**Background**

Harbour authorities, dam operators and salvage crews inspect walls, intakes and wrecks from small boats. Divers are slow to mobilise and can't work at 300 m. These users need an eight-thruster underwater inspection vehicle (ROV) on a thin tether, with a camera, lights and a grabber.

**Goals**

- Work down to 305 m, in sea and fresh water.
- With 100 m of tether across the stream, hold against a current of 0.75 m/s from ahead or 0.5 m/s from abeam, with control in all six directions.
- Run 6 hours at an average of 100 W. Fresh energy goes in on deck within 5 minutes, without exposing the electronics.
- Look at least 45° up and down.
- Grip with 35 N, open at least 60 mm, and lift 1 kg (weight in water).
- Carry a second instrument on top, with 25 W and a network link.
- If power is lost, float up by itself, with no more than 5 N of buoyancy.
- Let a crew change a damaged thruster on the boat with hand tools within 30 minutes.

**Constraints**

- Ready to dive, without tether: at most 650 × 500 × 400 mm and 23 kg, for a transport case and a two-person lift.
- The tether is the users' own: 4.5 mm, aramid-reinforced, two wires, data only. It ends in an eye 8 mm thick with a 6 mm hole.
- Tether pull: 900 N astern (the termination's rating) and 400 N upward during recovery.
- Salt water, knocks against concrete and steel, and storage on an open deck.
- 60 vehicles a year, at a works cost of about €12,000 each.
- The maker is a small builder of underwater instruments. It can pay for only a few simple production tools, and two fitters assemble every vehicle.

The designer's answer:

## What depth and current ask

At 305 m the sea presses with 1,025 × 9.81 × 305 = 3.07 MPa.

For the current I take the whole silhouette and half the drag of 100 m of tether:

- Ahead, 0.75 m/s: 288 Pa × (0.147 m² + 0.5 × 1.2 × 0.45 m²) = 120 N.
- Abeam, 0.5 m/s: 128 Pa × (1.2 × 0.196 m² + 0.5 × 1.2 × 0.45 m²) = 65 N.

The tether carries no power, so 6 h at 100 W means at least 600 Wh on board.

## Main choices

| Question | Chosen | Alternative, and why it loses |
|---|---|---|
| Thruster layout | All eight canted 32° on four diagonal wings | Four vectored at 45° and four vertical: 4 × 40 × 0.71 = 113 N ahead, under the 120 N needed |
| Energy | Two battery tubes below the electronics hull | One large hull: every battery change opens the electronics |
| Frame | Polyethylene plate | Welded aluminium: 63% of its weight remains in water and needs foam; HDPE floats |
| Camera window | Acrylic dome, 102 mm across, 5 mm wall | Flat window: about 22 mm thick at the same stress, and its rim blocks the steep views |
| Motors | Flooded, water-lubricated | Dry motors: eight rotating seals at 3 MPa |

## Eight thrusters that share every move

At an estimated 40 N each, the set gives 8 × 40 × cos 32° = 271 N ahead, and 8 × 40 × sin 32° × cos 45° = 120 N sideways or vertically. These are ceilings: some ducts always run in reverse, and thrust falls with speed.

If the wing planes met on the long axis, thrust would give no roll. They miss it by 60 × sin 45° = 42 mm. The propellers' hands are chosen so that shaft reaction adds to that roll.

Each 76 mm propeller runs in a duct with 0.8 mm of tip gap. It needs an estimated 0.32 N m at 3,300 rpm; the motor is rated at 0.4 N m and peaks at 0.5. A 4.9 mm shaft runs in two plastic sleeves that stand either side of the blades' plane. A fork slides over the wing's tongue and takes two M4 screws.

## Three tubes against 3 MPa

The hull is 6 inch drawn tube with a 4.75 mm wall. Where it is bored for the seals, 4.2 mm remains: 3.07 × 76.2 / 4.2 = 56 MPa, against a yield of about 275 MPa. The dome sees 3.07 × 51² / (2 × 48.5 × 5) = 16 MPa. The rear cap is loaded most: its 14 mm floor sees about 1.25 × 3.07 × 60² / 14² = 70 MPa as a plain plate, and up to twice that beside its ports.

Hull and battery ends each have two radial O-rings, squeezed 20%. All leads leave through the rear cap, so the front opens without disturbing one.

Two ribs clamp the hull. Two keys on the aft rib lie between tube and rear cap, and stop it sliding or turning.

## Camera and grabber

A servo tilts the camera 50° each way about the dome's centre. A 40 g camera hung 15 mm off its axis would ask 0.006 N m; the servo is rated at 0.1.

In the grabber, a gear motor turns an M6 screw, and a push rod works both jaws. For 35 N at 61 mm from each pivot, the rod pulls up to 2 × 35 × 61 / 11 = 388 N, with the jaws half open. With greased friction of 0.12 that is about 0.21 N m, against 0.2 rated and 0.28 peak. The sea pushes the 6 mm rod inward with 87 N, which helps the grip. The screw holds without power.

## Power and leads

Two packs of 14.8 V and 21 Ah hold 622 Wh. Each feeds four thrusters: 4 × 11 = 44 A through a 60 A fuse. Everything else draws on the fuller pack, so either one alone keeps camera and control alive.

Thruster, lamp and tool leads end in push-fit plugs on the flanks. Inside the tail the sockets' leads lie in loops, so the rear cap draws out with them connected. The compass sits on the camera mount, away from the heavy leads.

The tether's shackle hangs in an aluminium bar across both rails. With 400 N upward, the bar's eye sees 400 × 11.9 / 64 = 74 MPa at its weakest section. The connector carries no pull.

## What sixty a year pays for

The cost aim and the small tooling budget keep moulds to two of the pieces needed 480 times a year. Nose and tail share one forming tool and are trimmed differently.

| Pieces | Material | Process and what it asks |
|---|---|---|
| Ribs, wings, guards, rails, skids, plates | HDPE | Routed; screws go into threaded inserts or lock nuts |
| Nose, tail | ABS | Vacuum formed from 5 mm sheet, tapered to draw |
| Top and belly covers | ABS, 3 mm | Laser cut, bent hot |
| Ducts, nose cones | Polycarbonate | Moulded, 1° draft |
| Motor bases, forks, propellers, holders, latch, saddle | PA12 | Sintered from powder, no tool |
| Hull and battery tubes | Aluminium 6061-T6 | Drawn tube, bored at the mouths; hard anodised |
| Flange, caps, lids, lamp bodies, grabber housing | Aluminium 6061-T6 | Turned, some milled; anodised |
| Dome | Acrylic | Turned, hollowed with a ball mill, polished |
| Shafts, push rod | Stainless 316 | Turned and ground |
| Drive nut | Phosphor bronze | Turned |
| Floats | Rigid foam | Routed |

Stators, magnet rings, drivers, packs, computer, modem, camera, servo, gear motor, connectors and seals are bought.

## Building and opening it

The wings are screwed to the fore rib. Five foam slabs and the aft rib slide on, and the closed, vacuum-tested hull enters from aft. Covers, skids, guards, thrusters and rails follow. Nose, tail, lamps, grabber and batteries come off again without opening the frame.

To change batteries, the crew unscrews two plugs, pulls one latch 4 mm, gives it half a turn and draws out both modules. The tail stays on.

## Check against the brief

The changes asked for under six hours, buoyancy and the lamps are still missing from the model that follows, and hold up its release.

- **305 m:** to be tested. The stresses above leave room. So does buckling: even an endless hull tube would stand 2 × 69,000 / (1 − 0.33²) × (4.75 / 147.65)³ = 5.2 MPa, and the dome about 0.365 × 3,000 × (5 / 48.5)² = 11.6 MPa under a short load. Every housing needs a pressure proof, the dome's as long as a dive, as acrylic creeps.
- **Current:** to be tested. 271 N against 120 N ahead, and 120 N against 65 N abeam, before losses. All six directions are driven.
- **Six hours at 100 W:** not surely met. By their rating new packs give 622 / 100 = 6.2 h, so little over that aged or cold ones miss it. The packs need more cells: how many, a cold test of aged ones must show. Whether the tubes hold that many is still to be checked, and the weight will cost trim weights or more foam. At full thrust the packs last about half an hour.
- **Five-minute battery change, electronics closed:** closed, met; the time is to be tested.
- **View:** met, 50° each way against 45°.
- **Grabber:** opening met, 75 mm at the tips against 60 mm. Grip to be tested, as the motor works just above its continuous rating. The 1 kg lift is to be tested: 120 N of vertical thrust is ample, but 9.8 N at 0.33 m is 3.2 N m, close to all the righting moment that an estimated 17 mm between buoyancy and weight can give, so the thrusters must hold the bow up.
- **Second instrument:** met, 2.5 A at battery voltage (37 W at 14.8 V, and still 30 W at 12 V, against 25 W) and Ethernet, with a drilled plate on the rails.
- **Buoyancy:** to be trimmed in a tank. Estimated 1.2 N in fresh water with four trim weights, and about 2 N at sea with eight. Missed with a full load in the jaws: they stay shut without power, so the vehicle sinks and must be hauled up by its tether. A small reserve battery in the hull must open the jaws when both packs fail under water; its size and switching have to be worked out.
- **Thruster change:** to be tested. The upper thrusters' screws point at the rails, about 70 mm away; a short key must do, or the rail comes off.
- **Size:** met, 575 × 432 × 340 mm with grabber and shackle, within 650 × 500 × 400 mm.
- **Mass:** met. The first budget was 18.4 kg, but 20.3 litres displaced less 1.2 N of lift means 20.2 kg, and 20.7 kg with the sea weights, of 23 kg allowed. The added cells, the reserve battery and any added foam must keep within the 2.3 kg left.
- **Tether pull:** to be proof tested, both ways. Astern, 900 N bends the rim of the bar's eye, taken as a free ring, with about 0.32 × 900 × 9 / 23 = 113 MPa, against a yield of 275. In a 400 N lift each of the bar's aft nuts carries 344 N. Alone it would press on the HDPE rail with about 13 MPa: fit for a recovery, not for hanging the vehicle in store. Someone will hang it there all the same, so a 12 mm washer lies under each of these nuts. That leaves 3.6 MPa in the lift, and 1.8 MPa under the vehicle's own 203 N: less than a tenth of the yield of HDPE, about 25 MPa, as it creeps. The rounded corners of the rails' windows begin 6.5 mm from these screws' axes, so that the washers lie flat. The tether's eye fits: 8 mm in the shackle's 10 mm gap, on a 5 mm pin.
- **Salt water, knocks, open deck:** to be tested.
- **€12,000 and few tools:** not costed; pieces, tools and the two fitters' hours must be priced before release. Stock tube, routed plate, sintered small pieces and the shared forming tool serve it.

Also open: the lamps look straight ahead from the guards, so the jaws get only scattered light. Their brackets must turn them down and inward, by an angle to be found in dark water.

design.py (build123d, millimetres) builds the pieces and their assembly, and ends with product, the parts list, where each made piece names the folder of its shop programs. Its other words: bodies: what moves as one, the first standing still; joins: how the copies of a body hold; joints: a tree, each at 0 in the pose drawn; after: joints that move first; holds_by: the pair that keeps a setting, or hand, or load; stops: copies that meet at the end of a range; loops: pins that close a linkage; couples: gears, screws, belts and cables; springs: their two ends; cables: drawn only; order: each copy with the way it comes from, and how far; show: about six seconds of the product at work; slack: loose by nature, but captive; along: threaded on before the wire is fixed; yearly: how many are made in a year; spec: the ratings, loads, sizes and flows of such a product; drives: what moves each axis; tools: tool points with their payload; balances: it walks, flies, swims or balances. Part 1 of 4:

FILE: design.py
"""Eight-thruster inspection ROV for 305 m, with a tilting camera, two lamps and a grabber.

x is across, y aft and z up. Sizes count from the middle of the thruster pattern.
"""

import functools
import math

from build123d import *


MID_Z = 162  # the middle of the thruster pattern above the floor
PLATE, THIN_PLATE, COVER = 12.7, 6.35, 3  # 1/2 and 1/4 inch HDPE; ABS sheet
CLEAR = {2: 2.4, 2.5: 2.9, 3: 3.4, 4: 4.5, 5: 5.5}  # clearance holes
PITCH = {3: 0.5, 4: 0.7, 5: 0.8, 6: 1, 8: 1.25, 10: 1.5}
# No screw holds in bare HDPE: each has a lock nut or a self-locking insert, given as (thread, outer thread, length)
INSERTS, INSERT_SINK = {"Insert M4": (4, 6, 8), "Insert M5": (5, 8, 12), "Short insert M5": (5, 8, 8)}, 0.3
PILOT = {2.2: 1.8, 2.9: 2.4}  # pilot holes for thread-forming screws
ROUTED_R, BEVEL = 3.5, 1  # the smallest inside corner of a routed plate, and the bevel on rails and wings

# Body: the right half of its section, from the keel up, as (x, z, corner radius)
BODY_X, BODY_Z, CROWN_Z = 114, 122, 158
BODY = [(BODY_X, -BODY_Z, 38), (BODY_X, 88, 20), (84, BODY_Z, 14), (60, BODY_Z, 6), (47, CROWN_Z, 16)]
BODY_TIP = [(96, -86, 74), (96, 69, 32), (74, 104, 16), (54, 111, 8), (36, 138, 26)]
COVER_EDGE_Z = 63.5
RIB_Y = 100
BODY_Y = RIB_Y + PLATE / 2
FAIRING_Y, FAIRING_WALL, FAIRING_STEP, FAIRING_DRAW = 208, 2.4, 0.2, 0.026
FAIRING_SHEET = 5  # ABS; forming thins it to the wall
FAIRING_NARROW = 3  # a side, so that nose and tail slide out between the ducts
FAIRING_SCREWS, NOSE_SCREW = [(-85, 30), (85, 30)], (0, -42.5)
POST_D, POST_BORE, WING_NOTCH = 12.7, 6.35, 12.7
SERVICE_WINDOW_D = 110
FLANK_X, FLANK_Z, FLANK_SCREW_Z = BODY_X - THIN_PLATE, 36, 24
FLANK_WINDOW = (64, 52)
CABLE_NOTCH_X, CABLE_NOTCH_H = 82, 28
RIB_SLIT, RIB_CLAMP_Z, RIB_CLAMP_X, RIB_LEAD_IN = 7, 139, 22, 1
CLAMP_FLANGE, CLAMP_BOLT_L, FLANGE_NUT = (11.8, 1), 55, (8, 5, 2)  # the clamps' bolts and nuts bear on the HDPE with flanges
# Two keys, screwed to the aft rib, lie in slots between the hull's tube and its rear cap: they stop it fore, aft and in roll. Radii count from the hull's axis
KEY_ANGLES, KEY_W, KEY_R, KEY_BOLT_R, KEY_SEAT_R, KEY_SLOT, KEY_PLAY = (225, 315), 22, 99, 86.5, 80, 3, 0.1
DRAIN_D, DRAIN_X = 5, 25  # air and water leave the covers at the ribs
# Foam of 288 kg/m3 fills the body between the ribs, and the crowns of nose and tail
FLOATS, FLOAT_T, FLOAT_PLAY, FLOAT_R, FLOAT_NOTCH_H = 5, 37.4, 0.5, 6.6, 34
END_FLOAT_T, END_FLOAT_AT, END_FLOAT_Z, END_FLOAT_TURN = 45, 5, 17, 30
# The vehicle displaces 20.3 litres. With four weights it floats level in fresh water, with 1.2 N to spare; the sea asks four more, and a sonar fewer
WEIGHT_D, WEIGHT_T, WEIGHT_X, WEIGHT_SEATS, WEIGHTS_FITTED = 34.925, 16, 63, (26, 135, 172), (-172, -135)

# Wings: in a wing's plane the first figure runs along the vehicle, the second outward
WING_X, WING_ANGLE = 60, 45
WING_T, WING_PLAY = 12, 0.2  # the plate is faced to size, as it comes 5 % thick or thin
WING_ROOT, WING_SCREW_U, WING_ROOT_Y = 56, 70, 111
TONGUE_Y, TONGUE_U = 146.7, (91, 117)
GUARD_Y = 226
EAR_U = 202
WING = [(WING_ROOT_Y, WING_ROOT, 3), (WING_ROOT_Y, TONGUE_U[0], ROUTED_R), (TONGUE_Y, TONGUE_U[0], 2),
        (TONGUE_Y, TONGUE_U[1], 4), (110, TONGUE_U[1], 6), (92, 102, 6), (40, 102, 6), (32, 114, 6),
        (86, 177, 52), (204, 193, 60), (GUARD_Y, 193), (GUARD_Y, 211), (76, 194, 68)]
WING_VEE = (0, 108, 8)
CLIP_Y, CLIP_U, CLIP_X, CLIP_T = 72, 96, 9, 1  # a clip holds a tool's lead

# Guards: the centre line of the upper half, from the waist to the rail
RAIL_X, GUARD_END_Z = 71, BODY_Z + PLATE / 2
GUARD_BAR, GUARD_ROUND, EAR_R = 11, 3, 13
WAIST_X, GUARD_X, GUARD_Z = 155, 203, MID_Z - GUARD_BAR / 2
EAR = (WING_X + EAR_U * math.cos(math.radians(WING_ANGLE)), EAR_U * math.sin(math.radians(WING_ANGLE)))
GUARD_SIDE = [(WAIST_X, 12, 12), (GUARD_X, 58, 62)]
GUARD_TOP = [(160, GUARD_Z, 40), (134, GUARD_Z, 50), (88, GUARD_END_Z, 20)]

# Rails, skids and what they carry
RAIL_TOP, RAIL_END_TOP, RAIL_NOTCH = 164, 150, (18, 6)
RAIL_WINDOWS = [[(-52, 128), (52, 128), (64, 146), (-64, 146)],
                [(62, 128), (91, 128), (91, 146), (74, 146)],
                [(107.5, 128), (172, 128), (160, 146), (107.5, 146)]]
RAIL_SLOT, RAIL_SLOT_Z, RAIL_SLOT_Y, RAIL_HOLE_Y = (24, 6.6), 155, (0, 48, 140), (24, 72)
RAIL_END_HOLE_Y, RAIL_END_HOLE_Z = (184, 198), 138
DISC_D, DISC_SCREW_Y, DISC_COUNTERSINK, DISC_PCD, DISC_HOLES = 168, 18, 9, 110, 12
WASHER = (12, 1, 4.3)  # outside, thickness and hole; it spreads the pull of the tether bar's aft nuts on the HDPE
BAR_WIDTH, BAR_EYE_Y, BAR_ROOT_R, EYE_D, EYE_RIM, EYE_BEVEL = 50, 34, 6, 13, 5, 1.2  # tether bar, from the aft rib
SHACKLE_D, SHACKLE_GAP, SHACKLE_L, SHACKLE_EYE, SHACKLE_HEAD = 5, 10, 20, 10, 8  # stock and pin, width and length inside
SHACKLE_SEAT = (0.9, 1)  # where its bow lies under the tether's pull, aft of and above the middle of the eye's rim
ANCHOR_D, ANCHOR_L, ANCHOR_BOOT, ANCHOR_EYE, TETHER_D = 14, 32, 45, (12, 8, 6), 4.5  # the tether's termination
SKID_X, SKID_NOTCH_X, SKID_SCREW_X = (41, 83), 61, 76
SKID_GROOVE = (5.2, 6)  # a tool's lead crosses the skid in it

# Thrusters: z along the shaft toward the nose cone, x toward the fork
THRUSTER_Y, THRUSTER_U, CANT = 192, 141, 32
PROP_D, TIP_GAP, BLADES, PROP_PITCH = 76, 0.8, 3, 84  # 40 N for 0.32 N m and 11 A at 3300 rpm
BLADE_ROWS = [(18.6, 20, 2.4), (28, 29, 2.0), (39, 22, 1.4)]  # radius, chord, thickness
BLADE_Z = -6
DRAFT = 1  # on the moulded pieces
DUCT_R, DUCT_INLET, DUCT_LIP_Z, DUCT_BAND_Z, DUCT_OUTLET = 48, 16, 14, 1, -27
DUCT_BORE_R = PROP_D / 2 + TIP_GAP
DUCT = [(DUCT_BORE_R - 0.3, DUCT_OUTLET), (41, DUCT_OUTLET), (42, 5, 10), (43.8, 11.5), (45.3, 11.5), (45.5, DUCT_BAND_Z), (DUCT_R - 0.2, DUCT_BAND_Z),
        (DUCT_R, DUCT_LIP_Z), (47, DUCT_INLET, 1.5), (44, DUCT_INLET, 2), (DUCT_BORE_R + 0.15, 8, 14)]
TAIL_CONE_Z, TAIL_CONE_R, TAIL_CONE_L, VANE_T = -24.5, 19, 21, 2.2
PAD_Y, PAD_SCREW_Z, PAD_SEAT_R = 7, (6.5, -7.5), 54  # the fork's four screws, across and along the duct
PAD_W, PAD_R, PAD_END_Z, PAD_CORE_Z = 7, 50, -12, (11, 2, -3)  # the two ribs that take them, cored between the screws
ARM_T, FOOT_W, FOOT_R, FOOT_H, ARM_Z, ARM_SEAT_R = 3.4, 7, 43.5, 8, 8, 45.5
POD_D, POD_WALL, BASE_Z, WEB_T = 40, 2.5, (3, 17), 3
CONE_STEP_Z, CONE_TIP_Z, CONE_SCREW_R, CONE_SEAT_Z = 31, 60, 13, 21
LEAD_D, LEAD_R, LEAD_Z, LEAD_SLIT_ANGLE = 6, 10, 21, 55
LEAD_CLIP_R, LEAD_CLIP_W, LEAD_CLIP_SEAT_R = (43, 53), 10.5, 52
# The flooded motor
# The sleeves close as they are pressed in, the one under the stator by 0.05: that leaves 0.07 of play there, and 0.04 when it is wet and warm
SHAFT_D, SHAFT_Z, SHAFT_PLAY, SHAFT_PRESS = 5, (-25, 25), 0.1, 0.03
TUBE_D, TUBE_END_Z = 10, -15
SLEEVE_D, SLEEVE_L, SLEEVE_FLANGE, SLEEVE_PRESS = 7, 5, (11, 1), 0.06
END_PLAY = 0.15
STATOR_D, STATOR_Z, STATOR_TEETH = 28, (-13.5, 2.5), 9
ROTOR_D, ROTOR_BORE, ROTOR_Z, MAGNETS, AIR_GAP = 35, 32.6, (-19, 1.5), 12, 0.4
HUB_BACK_Z, HUB_SPIGOT_Z, HUB_PILOT_D, PROP_SCREW_R, PROP_FLOOR = -21.5, -16.5, 10, 11, 2
COLLAR = (10, 6)
# The fork
FORK_T, FORK_PLAY, FORK_Y, FORK_U, FORK_SCREWS, FORK_SCREW_U = 7, 0.2, 115, (98, 118), (122, 140), 108
FORK_HOLE, FORK_TAPER, FORK_ROUND, NUT_POCKET = 4.2, (1.5, 14), 1.8, (7.2, 4)
ROCK, WAY_OUT = 12, [(18, -9), (120, 0)]  # rocked inward by so much, a thruster slides out through its guard

# Pressure hull: 6 inch tube; spigots H8/f7 with two radial O-rings
HULL_Z, HULL_D, HULL_BORE, HULL_Y = 49, 152.4, 142.9, (-178, 118)  # length and wall
MOUTH_D, MOUTH_L, SEAL_D, SEAL_L, SPIGOT_PLAY = 145.6, 12, 144, 32, 0.1  # the rings pass the mouth's screw holes untouched
SPIGOT_L, SPIGOT_BORE, SPIGOT_GROOVES = 30, 127, (15.5, 22.5)
COLLAR_BORE, COLLAR_L = 120, 12  # inside a spigot, behind its screw holes
HULL_CORD, HULL_GROOVE = 3, (139.2, 4.15)
HULL_SCREW_AT, HULL_SCREW_R, HULL_SCREW_ANGLES = 6, 75.9, (90, *KEY_ANGLES)  # unevenly spaced, so that each end fits one way only
PRY_R, PRY_W = 73, 2  # a slot for a screwdriver on each side of flange and cap
FLANGE_T, FLANGE_WALL, CAP_T, CAP_WALL = 18, 14, 8, 14
DOME_D, DOME_WALL, DOME_RIM = 102, 5, (120, 5)
DOME_Y = HULL_Y[0] - FLANGE_T
DOME_BORE = DOME_D - 2 * DOME_WALL
DOME_CORD, DOME_GROOVE = 2.5, (102, 3.4, 2)  # bore, width, depth
RING_T, RING_PCD, RING_SCREWS, RING_COUNTERBORE = 9, 138, 6, (8, 2.5)
# The rear cap's ports: a slotted socket fits over each fitting between its neighbours
OUTER_PORT_R, OUTER_PORTS, INNER_PORT_R = 53, 14, 27
DEPTH_PORT, VENT_PORT = 0, 7  # counted from the top
INNER_PORTS = {"tether": 90, "right battery": 231, "left battery": 309}
ANODE_X, ANODE_L, ANODE_STUD = 32, 20, (6, 5.5)
PORT_D, HEAVY_PORT_D, PORT_PITCH = 10, 18, 1.5  # M10, and M18 x 1.5 for the batteries' leads
BULKHEAD_D, BULKHEAD_PITCH = 11.11, 1.27  # 7/16-20 UNF
PENETRATOR_L, PENETRATOR_SHANK, HEXAGON_H, HEXAGONS = 18, 14, 5, {PORT_D: 16, BULKHEAD_D: 17, HEAVY_PORT_D: 24}
# Connectors with screwed locking sleeves: port, the sleeve's thread, the keyed nose, the way for the lead
CONNECTORS = {"Signal": (BULKHEAD_D, 16, 10, 5), "Battery": (HEAVY_PORT_D, 24, 17, 12)}
BULKHEAD_L, LOCK_THREAD_L, LOCK_WALL, LOCK_L, LOCK_SHOULDER, LOCK_PLUG_L = 22, 10, 3, 36, 10, 40
SWITCH_L, SWITCH_SHAFT, SWITCH_FLAT = 12, (6, 14), 2
KNOB_STEM_D, KNOB_D, KNOB_FLATS, KNOB_Z = 13, 24, 14, (84, 102)  # the switch's knob stands clear behind the tail
LEAD_WAY = 7  # penetrators, plugs and sockets are potted or moulded shut round their conductors; drawn as an open bore

# Battery modules: 3 1/4 inch tube with screw caps
BATTERY_X, BATTERY_Z, BATTERY_D, BATTERY_BORE, BATTERY_L = 45, -72, 82.55, 76.2, 250
CASE_THREAD, CASE_THREAD_L, CASE_SEAL_D, CASE_SEAL_L = 79, 9, 76.7, 25
CASE_SPIGOT_L, CASE_SPIGOT_BORE, CASE_GROOVES, CASE_CORD, CASE_GROOVE = 23, 66, (13, 17.8), 2, (73.5, 2.65)
CASE_FLOOR, LID_D, LID_T, LID_NECK, LID_KNOB, LID_WAY = 9, 88, 5, (36, 13), (48, 5), 28
CASE_NOSE = (6, 8)  # the cap's taper finds the ribs' bores
CASE_PIN_HOLE, CASE_PIN_PCD, LID_FLATS = (5, 4), 50, 41  # a face spanner turns the cap, and an open one the lid; the threads are greased
PACK_D, PACK_L, PACK_PAD = 75, 198, 4
LATCH_Z, LATCH_STEM, LATCH_GAP, LATCH_L, LATCH_LIFT = NOSE_SCREW[1], (15, 10.6), 1.4, 122, 4
LOBE_R, LOBE_T, LOBE_ANGLE, DOG_PLAY, LATCH_WING, LATCH_BEAD = 14.5, 8, 150, 0.4, (5, 20, 17), (11, 4)
# The latch's spring presses with 28 N, more than a module weighs, and with 36 N when the latch is pulled
SPRING_WIRE, SPRING_D, SPRING_COILS, SPRING_FREE, SPRING_SEAT, SPRING_ROOM = 1, 8.4, 11, 37, 7, 8.8
SHOULDER_SCREW = (5, 9.5, 6, 30, 10, 4.5)  # ISO 7379: thread, shoulder and head, each with its length

# Flank connectors
HOLDER_Y, HOLDER_L, HOLDER_WALL, HOLDER_SCREW_Z, HOLDER_BLEND = 34, 32, 3, 30, 2
SOCKET_D, SOCKET_L, PLUG_D, PLUG_L, PLUG_BOOT, PLUG_NOSE = 20, 32, 21, 32, 12, (11, 16)
PLUG_END, ORANGE_NOSE = (18, 6), 8.5  # lamps and tools have a thinner nose than thrusters, and each its own poles
PLUG_RIBS, PLUG_FLUTES, PLUG_FLUTE = 3, 8, (3, 0.7)  # on a thruster's plug; a flute's diameter and depth
SEAT_X, SEAT_Z, SOCKET_RIM, SOCKET_BOOT, SOCKET_BARB, PLUG_PRESS = (130, 154), 12.5, 2, 8, (0.8, 3), 0.1

# Lamps: z forward from the mouth of the body
LAMP_X, LAMP_Y, LAMP_D, LAMP_L, LAMP_NECK = 185, -267, 33, 48, (22, 10)
LAMP_THREAD_L, BEZEL_D, BEZEL_L, BEZEL_LIP, BEZEL_BORE, BEZEL_EDGE = 8, 37, 14, 2.5, 25, 0.8
WINDOW_D, WINDOW_T, WINDOW_EDGE, WINDOW_CORD, WINDOW_GROOVE, WINDOW_GROOVE_AT = 28, 10, 0.3, 2, (24.8, 2.65), 1.5
REFLECTOR_T, REFLECTOR_BORE = 2.5, (18, 20)  # the window's seat: 7 MPa on the acrylic at 305 m
LAMP_ROOM, LAMP_DEPTH, LAMP_WIRE_D, LAMP_BOARD_D = 25, 16.5, 6, 24
BRACKET_T, BRACKET_WALL, BRACKET_SCREW_Z, BRACKET_SINK, CLAMP_SLIT = 12, 2.5, 6, 2, 2
BOARD_T = 1.6

# Electronics tray: y as in the vehicle. It lies on a heat sink that stands on the hull's axis
TRAY_T, TRAY_W, TRAY_FRONT, TRAY_BACK = 2.28, 112, -141, 78
SINK_T, SINK_W, SINK_FRONT, SINK_WAIST, SINK_EAR, SINK_SCREW_X, SINK_NOTCH = 7.94, 102, 30, 96, (118.6, 10), 55, (14, 18)
SLOT_Y = 21
TRAY_SLOTS = [(0, SLOT_Y, 88, 18), (-54, -123, 22, 12), (54, -123, 22, 12)]  # x, y, width, length
STANDOFF_D, STANDOFF_L = 4.2, 10
DRIVER, DRIVER_Y, DRIVER_X, DRIVER_BOLT_X, CLAMP_BAR = (19, 42, 7), 54, (-31.5, -10.5, 10.5, 31.5), 47, (14, 4)
# Boards: size, middle along the tray, hole spacing, and the side of the tray
BOARDS = {"Computer": ((85, 56), -94, (58, 49), 1), "Control board": ((84, 56), -20, (76, 48), 1),
          "Power board": ((108, 108), -52, (99, 99), -1), "Modem": ((64, 28), -123, (56, 20), -1)}
BOARD_HOLE, BOARD_CORNER = 3.2, 3
COMPUTER_HOLE, COMPUTER_HOLES_X = 2.75, -10  # the 85 x 56 form factor: M2.5, off the middle
# The computer's USB-A and RJ45 jacks: the middle of the mouth, the plug's nose, and the body of an angled plug
JACKS = {"USB": ((42.5, -9, 5), (9, 12, 4.5), (10, 16, 8)), "Network": ((42.5, 10, 6.5), (14, 11.7, 6.6), (13, 14, 11))}
# Where each lead is plugged in, from the middle of its board
POWER_PLUGS = {**{f"driver {k}": (38.5 - 11 * k, 46.5) for k in range(8)}, "left battery": (22, -21), "right battery": (-22, -21), "left lamp": (24, -48), "right lamp": (-24, -48),
               "grabber": (-48.5, -31), "tool": (37, -48), "switch": (0, -47), "control": (48.5, -26.5)}
TERMINAL_PITCH = 16  # between a battery's two screw terminals
CONTROL_PLUGS = {**{f"driver {k}": (-28 + 8 * k, 20) for k in range(8)}, "compass": (-36, -4), "depth": (36, 10), "leak": (36, -4),
                 "power": (-15.5, -22), "computer": (10, -22), "servo": (23, -22)}
LAMP_PADS = (-1.7, 1.7)
MOUNT_D, MOUNT_T, MOUNT_SCREW_X, MOUNT_LUG = 141.5, 4, 42, (11, 10)
COMPASS, COMPASS_Y, COMPASS_HOLES = (22, 16), 32, 16  # on the camera mount, 90 mm ahead of the nearest heavy lead
PROBE, PROBE_Z = (16, 3, 6), -66  # the leak probe, at the bottom of the hull
# Camera: from the dome's centre
CAMERA, CAMERA_HOLES, CAMERA_Y, LENS = 32, 28, 6, (14, 22)
CRADLE_X, CRADLE_BACK, CHEEK, TILT = 20, (12, 15), 3, 50
SERVO, SERVO_X, SERVO_NOSE, SERVO_EAR_X, SERVO_HOLES = (21, 23, 12), 21, 6, 26, 28
SPLINE_D, SPLINE_FLAT, SPLINE_HUB, PIVOT_D = 4.8, 1.9, (9, 2), 4  # the servo's spline is drawn as a flat

# Grabber: z forward from the mouth of the can
GRAB_Y, GRAB_Z, GRAB_TILT = -242, -114.5, 9.5  # it points up from under the nose: the jaws stand 66 ahead of the lamps, and 50 degrees below the camera's level
CAN_D, CAN_L = 34.925, 128
CAN_THREAD, CAN_THREAD_L, CAN_SEAL_D, CAN_SEAL_L, CAN_BORE, CAN_WALL_Z = 31, 7, 28.7, 17, 27, (-44, -40)
CAN_SPIGOT_L, CAN_GROOVE_AT, CAN_CORD, CAN_GROOVE, CAN_CAP_T = 16, 11, 2, (25.5, 2.65), 5
CAN_CAP_FLATS, CAN_CAP_RIM = 30, 1  # for a spanner, behind a whole rim; the threads are greased
GEARMOTOR, GEARMOTOR_HOLES, GEARMOTOR_BOSS, GEARBOX_L = (25, 60), 17, (7, 2.5), 28
LEAD_SCREW, NUT_D, NUT_L, NUT_SOCKET, NUT_PIN, NUT_STOP_Z = 6, 10.5, 24, 8, (2, 10), -8
ROD_D, ROD_PLAY, ROD_TIP_D, ROD_GROOVES, ROD_GROOVE, ROD_CORD, ROD_FLAT = 6, 0.04, 9.525, (-3, 1), (8.4, 2), 1.5, (3, 14)
ROD_NECK_D, ROD_LEAD_IN = 5, 2  # the pin's hole lies in a neck that passes the rings (5.4 inside) untouched, and a 14 degree cone then opens them
HEAD_L, HEAD_FLAT, CLEVIS_Z, CLEVIS_W = 42, 20, 17, 9.9
JAW_T, HEEL_T, JAW_PIVOT_X, JAW_PIVOT_Z, JAW_PIN, DRIVE_PIN, ROD_TRAVEL = 9.53, 3, 11, 33, 4, 4, 7
JAW_TEETH, JAW_TOOTH = 4, (4, 2)  # pitch and depth
PIVOT_CLIP = (3.2, 7, 0.6)  # DIN 6799: groove, outside, thickness
DRIVE_PIN_Z = JAW_PIVOT_Z - ROD_TRAVEL / 2
SADDLE_Z, SADDLE_WALL, SADDLE_PLAY, SADDLE_CLAMP_X, SADDLE_CLAMP_Z = (-130, -78), 3.5, 0.35, 25.5, (-121, -108)  # along the can
SADDLE_Y, SADDLE_SCREW_X, SADDLE_FOOT, SADDLE_EDGE, SADDLE_CLEAR = (-95, -55), 50, 9, 8, 7  # on the skids, and clear of the floor
IN_CAN = Pos(0, GRAB_Z, -GRAB_Y) * Rot(-GRAB_TILT, 0, 0)  # in a frame with y up and z forward

LEFT_RIGHT = FORE_AFT = DOWN_UP = (-1, 1)
CORNERS = [(sx, sy, sz) for sy in FORE_AFT for sz in (1, -1) for sx in LEFT_RIGHT]
ON_BASE = (Align.CENTER, Align.CENTER, Align.MIN)
UNDER = (Align.CENTER, Align.CENTER, Align.MAX)


# ---------------------------------------------------------------- sketches and features

def rounded(corners):
    """A sketch through (x, y) or (x, y, corner radius)."""
    with BuildSketch() as sketch:
        with BuildLine():
            Polyline([c[:2] for c in corners], close=True)
        make_face()
        for x, y, radius in (c for c in corners if len(c) > 2):
            fillet(sketch.vertices().sort_by_distance((x, y, 0))[0], radius)
    return sketch.sketch if sketch.face().normal_at().Z > 0 else Sketch([-sketch.face()])


def mirrored(half):
    """A right half's corners, and then those of the left half."""
    return [*half, *((-c[0], *c[1:]) for c in reversed(half))]


def turned(profile):
    """The section for a revolve about z, from (radius, z) corners."""
    return Plane.XZ * rounded(profile)


def polar(radius, angle):
    return radius * math.cos(math.radians(angle)), radius * math.sin(math.radians(angle))


def facing(point, way):
    return Plane(point, z_dir=way).location


def boss(d, z0, z1, mode=Mode.ADD):
    with Locations((0, 0, z0)):
        Cylinder(d / 2, z1 - z0, align=ON_BASE, mode=mode)


def bore(d, z0, z1):
    boss(d, z0, z1, Mode.SUBTRACT)


def drill(d, depth, spots):
    """Holes from each (point, way in)."""
    with Locations(*[facing(point, way) for point, way in spots]):
        Cylinder(d / 2, depth, align=ON_BASE, mode=Mode.SUBTRACT)


def lead_in(d, z, way, size=0.5):
    """A chamfer at the mouth of a bore that runs up (way 1) or down (-1) from z."""
    with Locations(facing((0, 0, z), (0, 0, way))):
        Cone(d / 2 + size, d / 2 - size, 2 * size, align=ON_BASE, mode=Mode.SUBTRACT)


def tap(holes):
    """Blind tapped holes (thread, depth, mouth, way in); the drill goes two pitches deeper."""
    for thread, depth, mouth, way in holes:
        drill(thread, depth, [(mouth, way)])
        drill(thread - PITCH[thread], depth + 2 * PITCH[thread], [(mouth, way)])


def insert_taps(seats):
    """The tapped holes for inserts, from each (insert, mouth, way in)."""
    return [(INSERTS[name][1], INSERTS[name][2] + INSERT_SINK + 1.5 * PITCH[INSERTS[name][1]], mouth, way) for name, mouth, way in seats]


def drafted(section, z0, z1, mode=Mode.ADD):
    """A flat face drawn from z0 to z1, narrowing by the draft."""
    extrude(Pos(0, 0, z0) * (section if z1 > z0 else -section), abs(z1 - z0), taper=DRAFT, mode=mode)


def radial(r0, r1, width, angle, offset=0):
    """A rectangle from radius r0 to r1."""
    return Rot(0, 0, angle) * Pos((r0 + r1) / 2, offset) * Face.make_rect(r1 - r0, width)


def disc(d, centre=(0, 0)):
    return Pos(*centre) * Face(Wire.make_circle(d / 2))


def groove(size, z0):
    """An O-ring groove of (root diameter, width), from z0 up."""
    root, width = size
    revolve(turned([(root / 2, z0), (root / 2 + 8, z0), (root / 2 + 8, z0 + width), (root / 2, z0 + width)]), mode=Mode.SUBTRACT)


def spanner_flats(across, z0):
    """Two flats, from z0 up to the piece's end."""
    with Locations(*[(0, sy * across, z0) for sy in DOWN_UP]):
        Box(2 * across, across, 2 * across, align=ON_BASE, mode=Mode.SUBTRACT)


def clip_groove(clip):
    return clip[0], round(1.1 * clip[2], 2)


def clamp_slit(length, y, side):
    """In a sketch, frees a lug of a clamp ring: from the bore out along x, then up (side 1) or down (-1) to the edge."""
    with Locations((length + CLAMP_SLIT, y - side * CLAMP_SLIT / 2)):
        for size in ((length, CLAMP_SLIT), (CLAMP_SLIT, length)):
            Rectangle(*size, align=(Align.MAX, Align.MIN if side > 0 else Align.MAX), mode=Mode.SUBTRACT)


def on_wing(u, w=0):
    """x and z of a point u out along the upper right wing and w above its middle."""
    (ux, uz), (wx, wz) = polar(u, WING_ANGLE), polar(w, WING_ANGLE + 90)
    return WING_X + ux + wx, uz + wz


def on_thruster(x, z):
    """Where a point of the thruster lies in its wing's plane."""
    (xy, xu), (zy, zu) = polar(x, 270 - CANT), polar(z, 180 - CANT)
    return THRUSTER_Y + xy + zy, THRUSTER_U + xu + zu


def body_section(inset=0.0, taper=0.0, narrow=0.0):
    """The body's section, drawn in by inset; taper 1 is the tip of a fairing."""
    start = [(min(x, BODY_X - narrow), z, r) for x, z, r in BODY]
    half = [tuple(a + (b - a) * taper for a, b in zip(mid, tip)) for mid, tip in zip(start, BODY_TIP)]
    section = rounded(mirrored(half))
    return Face(section.wire().offset_2d(-inset)) if inset else section.face()


# ---------------------------------------------------------------- frame

def rib_seats():
    """The inserts in a rib's edge, as (insert, mouth, way in)."""
    seats = []
    for sx in LEFT_RIGHT:
        for sz in DOWN_UP:
            (x, z), (wx, wz) = on_wing(WING_SCREW_U, WING_T / 2), polar(1, WING_ANGLE + 90)
            seats += [("Insert M5", (sx * x, sz * z, 0), (sx * wx, sz * wz, 0)), ("Insert M4", (sx * FLANK_X, sz * FLANK_SCREW_Z, 0), (-sx, 0, 0))]
        seats += [("Insert M5", (sx * RAIL_X, BODY_Z - COVER, 0), (0, -1, 0)), ("Short insert M5", (sx * SKID_SCREW_X, COVER - BODY_Z, 0), (0, 1, 0))]
    return seats


RIB_FACE_SEATS = [*FAIRING_SCREWS, NOSE_SCREW]  # on the aft rib the third takes the batteries' latch
RIB_KEY_SEATS = [(x, HULL_Z + z) for x, z in (polar(KEY_BOLT_R, a) for a in KEY_ANGLES)]  # in use on the aft rib
RIB_BORES = [(HULL_D + 0.1, (0, HULL_Z)), *((BATTERY_D + 0.5, (sx * BATTERY_X, BATTERY_Z)) for sx in LEFT_RIGHT)]


def rib_outline():
    slot = WING_T / 2 + WING_PLAY
    upper = [(CABLE_NOTCH_X, CABLE_NOTCH_H / 2, 6), (FLANK_X, CABLE_NOTCH_H / 2), (FLANK_X, FLANK_X - on_wing(0, -slot)[0] + on_wing(0, -slot)[1], RIB_LEAD_IN),
             (*on_wing(WING_ROOT - 4, -slot), ROUTED_R), (*on_wing(WING_ROOT - 4, WING_T / 2), ROUTED_R), on_wing(110, WING_T / 2)]
    side = rounded([*((c[0], -c[1], *c[2:]) for c in reversed(upper)), *upper]) + radial(FLANK_X, 2 * BODY_X, 2 * FLANK_Z + 8, 0)
    step = rounded([(RIB_CLAMP_X, RIB_CLAMP_Z - 8, ROUTED_R), (60, RIB_CLAMP_Z - 8), (60, CROWN_Z), (RIB_CLAMP_X, CROWN_Z)])
    section = body_section(COVER)
    with BuildSketch() as rib:
        add(section)
        add([side, side.mirror(Plane.YZ), step, step.mirror(Plane.YZ)], mode=Mode.SUBTRACT)
        for d, centre in RIB_BORES:
            with Locations(centre):
                Circle(d / 2, mode=Mode.SUBTRACT)
        with Locations((0, HULL_Z)):
            Rectangle(RIB_SLIT, CROWN_Z, align=(Align.CENTER, Align.MIN), mode=Mode.SUBTRACT)
        with Locations(*[(sx * DRAIN_X, COVER - BODY_Z) for sx in LEFT_RIGHT]):
            Circle(ROUTED_R, mode=Mode.SUBTRACT)
    return rib.sketch


def make_rib():
    """A saddle that clamps the hull, guides the batteries and carries wings, rails and skids; z points aft"""
    with BuildPart() as rib:
        extrude(rib_outline(), PLATE / 2, both=True)
        for d, centre in RIB_BORES:
            with Locations(centre):
                lead_in(d, PLATE / 2, -1, RIB_LEAD_IN)
        with Locations(*RIB_FACE_SEATS, *RIB_KEY_SEATS):
            Hole(INSERTS["Insert M5"][1] / 2)
        tap(insert_taps(rib_seats()))
        drill(CLEAR[5], 2 * RIB_CLAMP_X, [((RIB_CLAMP_X, RIB_CLAMP_Z, 0), (-1, 0, 0))])
    return rib.part


KEY_TONGUE_Z, KEY_SCREW_Z = HULL_Y[1] - BODY_Y + KEY_PLAY, HULL_Y[1] - BODY_Y - HULL_SCREW_AT
KEY_T = KEY_TONGUE_Z + KEY_SLOT - 2 * KEY_PLAY


def key_outline():
    return rounded([(PRY_R + KEY_PLAY, -KEY_W / 2), (KEY_R, -KEY_W / 2, 3), (KEY_R, KEY_W / 2, 3), (PRY_R + KEY_PLAY, KEY_W / 2)])


def make_hull_key():
    """About the hull's axis, standing on the aft rib (z = 0). Its tongue takes the loads; the small screw holds it on the hull until it is screwed to the rib"""
    with BuildPart() as key:
        extrude(key_outline(), KEY_T)
        bore(HULL_D, 0, KEY_TONGUE_Z)
        drill(HEAD_ROOM, KEY_R - KEY_SEAT_R, [((KEY_R, 0, KEY_SCREW_Z), (-1, 0, 0))])
        drill(CLEAR[3], KEY_R - PRY_R, [((KEY_R, 0, KEY_SCREW_Z), (-1, 0, 0))])
        with Locations((KEY_BOLT_R, 0)):
            Hole(CLEAR[5] / 2)
    return key.part


def wing_outline():
    return rounded([*WING, WING_VEE, *mirrored(WING)[len(WING):]])


WING_HOLES = [(d, (sy * y, u)) for sy in FORE_AFT for d, y, u in ((CLEAR[5], RIB_Y, WING_SCREW_U), (CLEAR[4], CLIP_Y, CLIP_U), *((FORK_HOLE, y, FORK_SCREW_U) for y in FORK_SCREWS))]
WING_SEATS = [("Insert M5", (sy * GUARD_Y, EAR_U, 0), (-sy, 0, 0)) for sy in FORE_AFT]


def make_wing():
    """A spine with a tongue for each of two thrusters, and two legs that fend for them. The vehicle is carried by the upper wings' legs."""
    with BuildPart() as wing:
        extrude(wing_outline(), WING_T / 2, both=True)
        chamfer(wing.edges().group_by(Axis.Z)[-1], BEVEL)
        for d, spot in WING_HOLES:
            with Locations(spot):
                Hole(d / 2)
        tap(insert_taps(WING_SEATS))
    return wing.part


GUARD_EARS, GUARD_ENDS = ([(x, sz * z) for sz in DOWN_UP] for x, z in (EAR, (RAIL_X, GUARD_END_Z)))
GUARD_SCREWS, GUARD_COUNTERBORES, GUARD_SINK = GUARD_EARS + GUARD_ENDS, {10.5: GUARD_EARS, 12: GUARD_ENDS}, 3.7
GUARD_LAMP_HOLES = [(WAIST_X, sz * BRACKET_SCREW_Z) for sz in DOWN_UP]


def guard_outline():
    def bar(corners):
        with BuildLine() as line:
            FilletPolyline([c[:2] for c in corners], radius=[c[2] for c in corners[1:-1]])
        return Face(line.wire().offset_2d(GUARD_BAR / 2))

    flipped = lambda corners: [(c[0], -c[1], *c[2:]) for c in corners]
    side, top = [*GUARD_SIDE, EAR], [EAR, *GUARD_TOP, (RAIL_X, GUARD_END_Z)]
    bars = [bar(flipped(side)[::-1] + side), bar(top), bar(flipped(top))]
    with BuildSketch() as guard:
        add(bars)
        with Locations(*GUARD_EARS):
            Circle(EAR_R)
        near = lambda v: any(abs(math.dist((v.X, v.Y), spot) - EAR_R) < 0.01 for spot in GUARD_EARS)
        fillet([v for v in guard.vertices() if near(v) and len({e.geom_type for e in guard.edges() if v.distance_to(e) < 0.01}) > 1], 5)
    return guard.sketch


def make_guard():
    """One side of a bow or stern guard: it ties two wing legs to a rail and a skid. A fairing slides out between its ends."""
    with BuildPart() as guard:
        extrude(guard_outline(), PLATE, dir=(0, 0, 1))
        fillet(guard.edges().group_by(Axis.Z)[-1], GUARD_ROUND)
        for d, spots in GUARD_COUNTERBORES.items():
            with Locations(*[(x, z, PLATE) for x, z in spots]):
                CounterBoreHole(CLEAR[5] / 2, d / 2, GUARD_SINK)
        with Locations(*GUARD_LAMP_HOLES):
            Hole(CLEAR[4] / 2)
    return guard.part


RAIL_SEATS = [("Insert M5", (sy * GUARD_Y, GUARD_END_Z, 0), (-sy, 0, 0)) for sy in FORE_AFT]
RAIL_BOLTS = [((sy * RIB_Y, RAIL_TOP - RAIL_NOTCH[1], 0), (0, -1, 0)) for sy in FORE_AFT]
RAIL_TOP_BOLTS = [((sy * RIB_Y + s * DISC_SCREW_Y, RAIL_TOP, 0), (0, -1, 0)) for sy in FORE_AFT for s in FORE_AFT]
RAIL_HOLES = [(RAIL_SLOT[1], (sy * y, z)) for sy in FORE_AFT for row, z in ((RAIL_HOLE_Y, RAIL_SLOT_Z), (RAIL_END_HOLE_Y, RAIL_END_HOLE_Z)) for y in row]
RAIL_BAR = RAIL_TOP - RAIL_WINDOWS[0][2][1]


def rail_outline():
    half, floor = RAIL_NOTCH[0] / 2, RAIL_TOP - RAIL_NOTCH[1]
    edge = rounded(mirrored([(GUARD_Y, BODY_Z), (GUARD_Y, RAIL_END_TOP, 4), (196, RAIL_END_TOP, 30), (162, RAIL_TOP, 30), (RIB_Y + half, RAIL_TOP),
                             (RIB_Y + half, floor, ROUTED_R), (RIB_Y - half, floor, ROUTED_R), (RIB_Y - half, RAIL_TOP)]))
    windows = [rounded([(sy * y, z, 4) for y, z in window]) for window in RAIL_WINDOWS for sy in FORE_AFT]
    with BuildSketch() as rail:
        add(edge)
        add(windows[1:], mode=Mode.SUBTRACT)
        with Locations(*{(sy * y, RAIL_SLOT_Z) for y in RAIL_SLOT_Y for sy in FORE_AFT}):
            SlotOverall(*RAIL_SLOT, mode=Mode.SUBTRACT)
    return rail.sketch


def bevelled(face):
    """A rail's outline and its windows, but not its slots."""
    return [wire for wire in face.wires() if wire.bounding_box().size.Y > RAIL_SLOT[1] + 1]


def make_rail():
    """A slotted top rail, for strapping and bolting on instruments; z points outboard."""
    with BuildPart() as rail:
        extrude(rail_outline(), PLATE / 2, both=True)
        outside = rail.faces().sort_by(Axis.Z)[-1]
        chamfer([edge for wire in bevelled(outside) for edge in wire.edges()], BEVEL)
        for d, spot in RAIL_HOLES:
            with Locations(spot):
                Hole(d / 2)
        drill(CLEAR[5], RAIL_TOP - BODY_Z, RAIL_BOLTS)
        drill(CLEAR[4], RAIL_BAR + 1, RAIL_TOP_BOLTS)
        tap(insert_taps(RAIL_SEATS))
    return rail.part


SKID_SEATS = [("Insert M5", (sy * GUARD_Y, RAIL_X, PLATE / 2), (-sy, 0, 0)) for sy in FORE_AFT]
SKID_SCREWS = [(sy * RIB_Y, SKID_SCREW_X) for sy in FORE_AFT]
SKID_COUNTERBORE = (9.5, 6)
SKID_FACE_SEATS = [(sy * y, x) for sy in FORE_AFT for row, x in ((SADDLE_Y, SADDLE_SCREW_X), (WEIGHT_SEATS, WEIGHT_X)) for y in row]


def skid_outline():
    end = GUARD_Y + PLATE
    return rounded(mirrored([(end, SKID_X[0], 5), (end, SKID_NOTCH_X, 3), (GUARD_Y, SKID_NOTCH_X, ROUTED_R), (GUARD_Y, SKID_X[1], 2)]))


def make_skid():
    """z = 0 lies on the belly. Its inserts take trim weights, and a tool's saddle facing either way."""
    with BuildPart() as skid:
        extrude(skid_outline(), PLATE)
        with Locations(*[(y, x, PLATE) for y, x in SKID_SCREWS]):
            CounterBoreHole(CLEAR[5] / 2, SKID_COUNTERBORE[0] / 2, SKID_COUNTERBORE[1])
        with Locations(*SKID_FACE_SEATS):
            Hole(INSERTS["Insert M4"][1] / 2)
        with Locations((0, SKID_X[0], PLATE)):
            Box(SKID_GROOVE[0], SKID_X[1], SKID_GROOVE[1], align=(Align.CENTER, Align.MIN, Align.MAX), mode=Mode.SUBTRACT)
        tap(insert_taps(SKID_SEATS))
    return skid.part


def make_trim_weight():
    """Worth 1 N in water"""
    with BuildPart() as weight:
        boss(WEIGHT_D, 0, WEIGHT_T)
        with Locations((0, 0, WEIGHT_T)):
            CounterSinkHole(CLEAR[4] / 2, DISC_COUNTERSINK / 2, counter_sink_angle=90)
    return weight.part


FLANK_SCREWS = [(sy * RIB_Y, sz * FLANK_SCREW_Z) for sy in FORE_AFT for sz in DOWN_UP]
HOLDER_SCREWS = [(sy * (HOLDER_Y + HOLDER_L / 2), sz * HOLDER_SCREW_Z) for sy in FORE_AFT for sz in DOWN_UP]


def flank_outline():
    with BuildSketch() as flank:
        RectangleRounded(2 * BODY_Y, 2 * FLANK_Z, 2)
        RectangleRounded(*FLANK_WINDOW, 8, mode=Mode.SUBTRACT)
    return flank.sketch


def make_side_plate():
    with BuildPart() as plate:
        extrude(flank_outline(), THIN_PLATE)
        with Locations(*FLANK_SCREWS):
            Hole(CLEAR[4] / 2)
        with Locations(*HOLDER_SCREWS):
            Hole(CLEAR[3] / 2)
    return plate.part


DISC_SCREWS = [(sx * RAIL_X, sy * DISC_SCREW_Y) for sx in LEFT_RIGHT for sy in FORE_AFT]
DISC_PATTERN = [polar(DISC_PCD / 2, (k + 0.5) * 360 / DISC_HOLES) for k in range(DISC_HOLES)]


def make_top_plate():
    """The round plate across the rails that takes a sonar or a beacon."""
    with BuildPart() as plate:
        Cylinder(DISC_D / 2, THIN_PLATE, align=ON_BASE)
        with Locations(*[(x, y, THIN_PLATE) for x, y in DISC_SCREWS]):
            CounterSinkHole(CLEAR[4] / 2, DISC_COUNTERSINK / 2, counter_sink_angle=90)
        with Locations(*DISC_PATTERN):
            Hole(CLEAR[5] / 2)
    return plate.part


def bar_outline():
    end, nose = RAIL_X + PLATE / 2, EYE_D / 2 + EYE_RIM
    strap = rounded(mirrored([(end, -BAR_WIDTH / 2, 5), (end, BAR_WIDTH / 2, 5), (nose, BAR_WIDTH / 2, BAR_ROOT_R), (nose, BAR_EYE_Y)]))
    with BuildSketch() as bar:
        add(strap)
        with Locations((0, BAR_EYE_Y)):
            Circle(nose)
    return bar.sketch


def make_tether_bar():
    """Bolted across both rails over the aft rib; the tether's shackle hangs in its bevelled eye, and swings round the rim to either side"""
    with BuildPart() as bar:
        extrude(bar_outline(), THIN_PLATE)
        with Locations(*[(x, y, THIN_PLATE) for x, y in DISC_SCREWS]):
            CounterSinkHole(CLEAR[4] / 2, DISC_COUNTERSINK / 2, counter_sink_angle=90)
        with Locations((0, BAR_EYE_Y)):
            Hole(EYE_D / 2)
            lead_in(EYE_D, 0, 1, EYE_BEVEL)
            lead_in(EYE_D, THIN_PLATE, -1, EYE_BEVEL)
    return bar.part


# ---------------------------------------------------------------- covers

# Holes as (diameter, x, height, along)
TOP_HOLES = [(d, x, z, sy * RIB_Y) for sy in FORE_AFT for d, x, z in ((CLEAR[5], -RAIL_X, BODY_Z), (CLEAR[5], RAIL_X, BODY_Z), (DRAIN_D, 0, CROWN_Z))]
BELLY_HOLES = [(d, sx * x, -BODY_Z, sy * RIB_Y) for sy in FORE_AFT for sx in LEFT_RIGHT for d, x in ((CLEAR[5], SKID_SCREW_X), (DRAIN_D, DRAIN_X))]


def cover(side, holes):
    """The top (side 1) or belly (-1) cover; z runs forward."""
    outer, inner = body_section(), body_section(COVER)
    with BuildPart() as sheet:
        with BuildSketch():
            add(outer)
            add(inner, mode=Mode.SUBTRACT)
            with Locations((0, side * (COVER_EDGE_Z + CROWN_Z))):
                Rectangle(4 * BODY_X, 2 * CROWN_Z, mode=Mode.INTERSECT)
        extrude(amount=BODY_Y, both=True)
        for d, *spot in holes:
            drill(d, COVER + 1, [(tuple(spot), (0, -side, 0))])
    return sheet.part


def make_top_cover():
    return cover(1, TOP_HOLES)


def make_belly_cover():
    return cover(-1, BELLY_HOLES)


FAIRING_L, FAIRING_TURN, FAIRING_SLOPE = FAIRING_Y - BODY_Y, 80, 68  # its wall meets the flat tip at that slope


def fairing_section(inset, turn):
    """How far from the rib a fairing has turned in by so many degrees, and its section there, so far inside its skin."""
    (cos, sin), (last_cos, last_sin) = polar(1, turn), polar(1, FAIRING_TURN)
    z, (across, along) = FAIRING_L * sin / last_sin, polar(inset, FAIRING_SLOPE * (turn / FAIRING_TURN) ** 2.5)
    if turn == FAIRING_TURN:
        across, along = inset * math.tan(math.radians(90 - FAIRING_SLOPE) / 2), inset
    return z - along, body_section(FAIRING_STEP + across + FAIRING_DRAW * z, ((1 - cos) / (1 - last_cos)) ** 1.7, FAIRING_NARROW)


@functools.cache
def fairing_body(inset):
    """The rounded end of the body, from the rib (z = 0) out, or the room inside it."""
    sections = [fairing_section(inset, FAIRING_TURN * k / 7) for k in range(8)]
    return Solid.make_loft([(Pos(0, 0, z) * section).outer_wire() for z, section in sections])


WING_NOTCHES = [Location((sx * x, sz * z), math.degrees(math.atan2(sz, sx))) for x, z in [on_wing(TONGUE_U[0] - 10)] for sx in LEFT_RIGHT for sz in DOWN_UP]
NOTCH_L, NOTCH_H = 44, WING_ROOT_Y + ROUTED_R - BODY_Y
POST_L = FAIRING_L - FAIRING_WALL - 0.1  # leaves room for the cement
# Round windows as (diameter, centre): the nose has the dome's and a slot in its chin for the grabber
NOSE_WINDOWS = [(HULL_D + 2, (0, HULL_Z)), (CAN_D + 2 * SADDLE_WALL + 2, (0, GRAB_Z + (GRAB_Y + FAIRING_Y) * math.tan(math.radians(GRAB_TILT))))]
TAIL_WINDOWS = [(SERVICE_WINDOW_D, (0, HULL_Z)), *((LID_D + 3, (sx * BATTERY_X, BATTERY_Z)) for sx in LEFT_RIGHT)]


def fairing(screw_holes, windows):
    """Nose and tail are one formed shell, trimmed two ways. Its rim has a notch for each wing."""
    outer, inner = fairing_body(0), fairing_body(FAIRING_WALL)
    with BuildPart() as shell:
        add(outer)
        add(inner, mode=Mode.SUBTRACT)
        with Locations(*WING_NOTCHES):
            Box(NOTCH_L, WING_NOTCH, NOTCH_H, align=ON_BASE, mode=Mode.SUBTRACT)
        for d, centre in [*windows, *((CLEAR[5], hole) for hole in screw_holes)]:
            with Locations(centre):
                bore(d, -1, FAIRING_L + 1)
    return shell.part


def make_nose():
    return fairing(RIB_FACE_SEATS, NOSE_WINDOWS)


def latch_notch():
    """It joins the batteries' windows, and steadies the latch's stem."""
    with BuildSketch() as notch:
        with Locations((0, LATCH_Z)):
            Circle(LATCH_STEM[0] / 2 + 0.4)
            RectangleRounded(2 * BATTERY_X, 2 * (LATCH_Z - BATTERY_Z) - 6, 8, align=(Align.CENTER, Align.MAX))
    return notch.sketch


def make_tail():
    """Open behind the hull's switch and plugs, and behind the batteries"""
    shell, notch = fairing(FAIRING_SCREWS, TAIL_WINDOWS), latch_notch()
    with BuildPart() as tail:
        add(shell)
        extrude(notch, FAIRING_L + 1, mode=Mode.SUBTRACT)
    return tail.part


def make_post():
    """A tube between rib and fairing, round one of its screws"""
    with BuildPart() as post:
        boss(POST_D, 0, POST_L)
        Hole(POST_BORE / 2)
    return post.part


def float_outline():
    slot, side_x = FLOAT_R + 0.1, FLANK_X - 3
    upper = [(CABLE_NOTCH_X, FLOAT_NOTCH_H / 2, FLOAT_R), (side_x, FLOAT_NOTCH_H / 2), (side_x, side_x - on_wing(0, -slot)[0] + on_wing(0, -slot)[1]),
             (*on_wing(WING_ROOT - slot, -slot), FLOAT_R), (*on_wing(WING_ROOT - slot, slot), FLOAT_R), on_wing(110, slot)]
    side, section = rounded([*((c[0], -c[1], *c[2:]) for c in reversed(upper)), *upper]), body_section(COVER + FLOAT_PLAY)
    with BuildSketch() as slab:
        add(section)
        add([side, side.mirror(Plane.YZ)], mode=Mode.SUBTRACT)
        with Locations((0, HULL_Z)):
            Circle(HULL_D / 2 + FLOAT_PLAY, mode=Mode.SUBTRACT)
        with Locations(*[(sx * BATTERY_X, BATTERY_Z) for sx in LEFT_RIGHT]):
            Circle(BATTERY_D / 2 + 2 * FLOAT_PLAY, mode=Mode.SUBTRACT)
    return slab.sketch


def make_float():
    """A slab of rigid polyurethane foam. It lies loose between the ribs, keyed by the wings"""
    with BuildPart() as block:
        extrude(float_outline(), FLOAT_T / 2, both=True)
    return block.part


def end_float_outline():
    _, section = fairing_section(FAIRING_WALL + FLOAT_PLAY, END_FLOAT_TURN)
    with BuildSketch() as arch:
        add(section)
        with Locations((0, END_FLOAT_Z)):
            Rectangle(2 * BODY_X, 2 * BODY_Z, align=(Align.CENTER, Align.MAX), mode=Mode.SUBTRACT)
        with Locations((0, HULL_Z)):
            Circle(HULL_D / 2 + 2 * FLOAT_PLAY, mode=Mode.SUBTRACT)
        with Locations(*FAIRING_SCREWS):
            Circle(POST_D / 2 + 0.2, mode=Mode.SUBTRACT)
    return arch.sketch


def make_end_float():
    """An arch of the same foam, bonded on a fairing's two upper posts"""
    with BuildPart() as block:
        extrude(end_float_outline(), END_FLOAT_T)
    return block.part


HOLDER_SEATS = [(x, sz * SEAT_Z) for x in SEAT_X for sz in DOWN_UP]

def make_holder():
    """Four scalloped seats, two above two, open at the top and bottom so that a lead can be laid in. A socket snaps in behind its seat."""
    with BuildPart() as holder:
        with BuildSketch() as section:
            with Locations(*HOLDER_SEATS):
                Circle(SOCKET_D / 2 + HOLDER_WALL)
            with Locations((BODY_X, 0)):
                Rectangle(SEAT_X[1] - BODY_X, 2 * SEAT_Z, align=(Align.MIN, Align.CENTER))
                Rectangle(10, 2 * FLANK_Z - 2, align=(Align.MIN, Align.CENTER))
            fillet([v for v in section.vertices() if v.X > BODY_X + 1 and abs(abs(v.Y) - SEAT_Z) > 1], HOLDER_BLEND)
            with Locations(*HOLDER_SEATS):
                Circle(SOCKET_D / 2, mode=Mode.SUBTRACT)
            with Locations(*[(x + 3, z + math.copysign(SOCKET_D / 2 + 1, z)) for x, z in HOLDER_SEATS]):
                Rectangle(LEAD_D + 2, 10, mode=Mode.SUBTRACT)
        extrude(amount=HOLDER_L / 2, both=True)
        with Locations(*HOLDER_SEATS):
            lead_in(SOCKET_D, HOLDER_L / 2, -1)
        drill(PILOT[2.9], 10, [((BODY_X, sz * HOLDER_SCREW_Z, 0), (1, 0, 0)) for sz in DOWN_UP])
    return holder.part


# ---------------------------------------------------------------- thruster

ARMS = [45 + 90 * k for k in range(4)]


DUCT_ARM_HOLES = [((*polar(DUCT_R, a), ARM_Z), (*polar(-1, a), 0)) for a in ARMS]
PAD_SCREWS = [(sy * PAD_Y, z) for sy in LEFT_RIGHT for z in PAD_SCREW_Z]
PAD_PILOT_DEPTH, PAD_CORE_DEPTH, HEAD_ROOM = 9.6, 6.5, 6.2
PAD_HOLES = [*((y, z, PAD_PILOT_DEPTH) for y, z in PAD_SCREWS), *((sy * PAD_Y, z, PAD_CORE_DEPTH) for sy in LEFT_RIGHT for z in PAD_CORE_Z)]


def duct_ribs(play=0.0):
    """The two ribs along the duct, or their room in the fork."""
    with BuildPart() as ribs:
        for sy in LEFT_RIGHT:
            drafted(radial(39, PAD_R, PAD_W + 2 * play, 0, sy * PAD_Y), DUCT_LIP_Z, PAD_END_Z - 5 * play)
    return ribs.part


def duct_moulding():
    """The nozzle, with a hollow band at its inlet, four seats for the base, two ribs for the fork, and four vanes that carry the tail cone."""
    ribs = duct_ribs()
    side = Plane.XZ * rounded([(TAIL_CONE_R - 1.2, TAIL_CONE_Z), (23, TAIL_CONE_Z), (DUCT_BORE_R + 1, -18), (DUCT_BORE_R + 1, DUCT_OUTLET), (30, DUCT_OUTLET), (TAIL_CONE_R - 2, DUCT_OUTLET - 6)])
    lens = Plane.YZ * rounded([(VANE_T / 2, DUCT_OUTLET), (VANE_T / 2 - 0.3, DUCT_OUTLET + 10), (0.3 - VANE_T / 2, DUCT_OUTLET + 10), (-VANE_T / 2, DUCT_OUTLET),
                               (0.3 - VANE_T / 2, DUCT_OUTLET - 10), (VANE_T / 2 - 0.3, DUCT_OUTLET - 10)])
    with BuildPart() as vane:
        extrude(side, VANE_T, both=True)
        extrude(lens, DUCT_R, both=True, mode=Mode.INTERSECT)
    with BuildPart() as pads:
        for angle in ARMS:
            drafted(radial(39, 46.2, FOOT_W + 5.6, angle), 12, DUCT_BAND_Z)
        add(ribs)
        revolve(turned([(0, 0), (40.5, 0), (40.5, 6), (43.5, 13), (45, DUCT_LIP_Z), (0, DUCT_LIP_Z)]), mode=Mode.SUBTRACT)
    with BuildPart() as head_room:  # a notch, open toward the outlet
        with BuildSketch(Plane((ARM_SEAT_R, 0, ARM_Z), (0, 1, 0), (1, 0, -math.tan(math.radians(DRAFT / 2))))):
            Circle(HEAD_ROOM / 2)
            Trapezoid(HEAD_ROOM + 0.6, ARM_Z, math.degrees(math.atan2(ARM_Z, 0.3)), align=(Align.CENTER, Align.MAX))
        extrude(amount=5)
    with BuildPart() as duct:
        revolve(turned(DUCT))
        add(pads.part)
        with PolarLocations(0, 4, ARMS[0]):
            add(head_room.part, mode=Mode.SUBTRACT)
        for angle in ARMS:
            drafted(radial(36, FOOT_R + 0.3, FOOT_W + 0.7, angle), DUCT_INLET + 0.5, ARM_Z - FOOT_H / 2, Mode.SUBTRACT)
        with PolarLocations(0, 4, ARMS[0]):
            add(vane.part)
        with BuildSketch(Plane.XZ):
            with Locations((0, DUCT_OUTLET)):
                Ellipse(TAIL_CONE_R, TAIL_CONE_L)
                Ellipse(TAIL_CONE_R - POD_WALL, TAIL_CONE_L - POD_WALL, mode=Mode.SUBTRACT)
                Rectangle(POD_D, POD_D, align=(Align.MIN, Align.MAX), mode=Mode.INTERSECT)
            Polygon((TAIL_CONE_R - POD_WALL, DUCT_OUTLET), (TAIL_CONE_R, DUCT_OUTLET), (TAIL_CONE_R - 0.1, TAIL_CONE_Z), (TAIL_CONE_R - POD_WALL + 0.1, TAIL_CONE_Z), align=None)
        revolve()
        for y, z, depth in PAD_HOLES:
            drill(PILOT[2.9], depth, [((PAD_R, y, z), (-1, 0, 0))])
    return duct.part


def make_duct():
    moulding = duct_moulding()
    with BuildPart() as duct:
        add(moulding)
        drill(CLEAR[3], DUCT_R - FOOT_R + 0.5, DUCT_ARM_HOLES)
    return duct.part


FORK_W = WING_T + 2 * (FORK_PLAY + FORK_T)
IN_WING = Plane((THRUSTER_Y, THRUSTER_U, 0), (*polar(1, 270 - CANT), 0), (*polar(1, 180 - CANT), 0)).location


def make_fork():
    """Drawn in its wing's plane. Its saddle lies on the duct's ribs and hooks behind its band; its tapered prongs slide over the tongue, and either has pockets for nuts or screw heads."""
    side = rounded([on_thruster(DUCT_R - 2.5, PAD_END_Z), on_thruster(DUCT_R - 2.5, DUCT_INLET), on_thruster(DUCT_R + 1, DUCT_INLET + 3), on_thruster(DUCT_R + 1, DUCT_INLET + 18),
                    (FORK_Y, FORK_U[1], 5), (FORK_Y, FORK_U[0], 5), (TONGUE_Y + 3, FORK_U[0]), on_thruster(PAD_SEAT_R + 1, DUCT_BAND_Z), on_thruster(PAD_SEAT_R + 1, PAD_END_Z)])
    taper = Plane.XZ * rounded([(FORK_Y, FORK_W / 2 - FORK_TAPER[0]), (FORK_Y + FORK_TAPER[1], FORK_W / 2), (FORK_Y, FORK_W / 2)])
    ribs = duct_ribs(FORK_PLAY)
    with BuildPart() as band:
        revolve(turned([(0, DUCT_BAND_Z - FORK_PLAY), (DUCT_R, DUCT_BAND_Z - FORK_PLAY), (DUCT_R + FORK_PLAY, DUCT_LIP_Z), (DUCT_R + FORK_PLAY, DUCT_INLET + 4), (0, DUCT_INLET + 4)]))
        add(ribs)
    with BuildPart() as fork:
        extrude(side, FORK_W / 2, both=True)
        fillet(fork.faces().filter_by(Plane.XY).edges(), FORK_ROUND)
        add(IN_WING * band.part, mode=Mode.SUBTRACT)
        with Locations((TONGUE_Y + 0.1, FORK_SCREW_U)):
            Box(60, 60, WING_T + 2 * FORK_PLAY, align=(Align.MAX, Align.CENTER, Align.CENTER), mode=Mode.SUBTRACT)
        with BuildSketch(Plane.XZ), Locations((FORK_Y, 0)):  # lead-in for the tongue
            RegularPolygon(WING_T / 2 + FORK_PLAY + 1, 4)
        extrude(amount=-FORK_U[1], mode=Mode.SUBTRACT)
        for face in (taper, taper.mirror(Plane.XY)):
            extrude(face, FORK_U[1] + 1, dir=(0, 1, 0), mode=Mode.SUBTRACT)
        with Locations(*[(y, FORK_SCREW_U) for y in FORK_SCREWS]):
            Hole(FORK_HOLE / 2)
        with BuildSketch(Plane.XY.offset(FORK_W / 2), Plane.XY.offset(-FORK_W / 2)):
            with Locations(*[(y, FORK_SCREW_U) for y in FORK_SCREWS]):
                RegularPolygon(NUT_POCKET[0] / 2, 6, major_radius=False)
        extrude(amount=NUT_POCKET[1], both=True, mode=Mode.SUBTRACT)
        for d, start in ((CLEAR[3], DUCT_R - 3), (HEAD_ROOM, PAD_SEAT_R)):
            drill(d, 20, [((*on_thruster(start, z), w), (*polar(1, 270 - CANT), 0)) for w, z in PAD_SCREWS])
    return fork.part
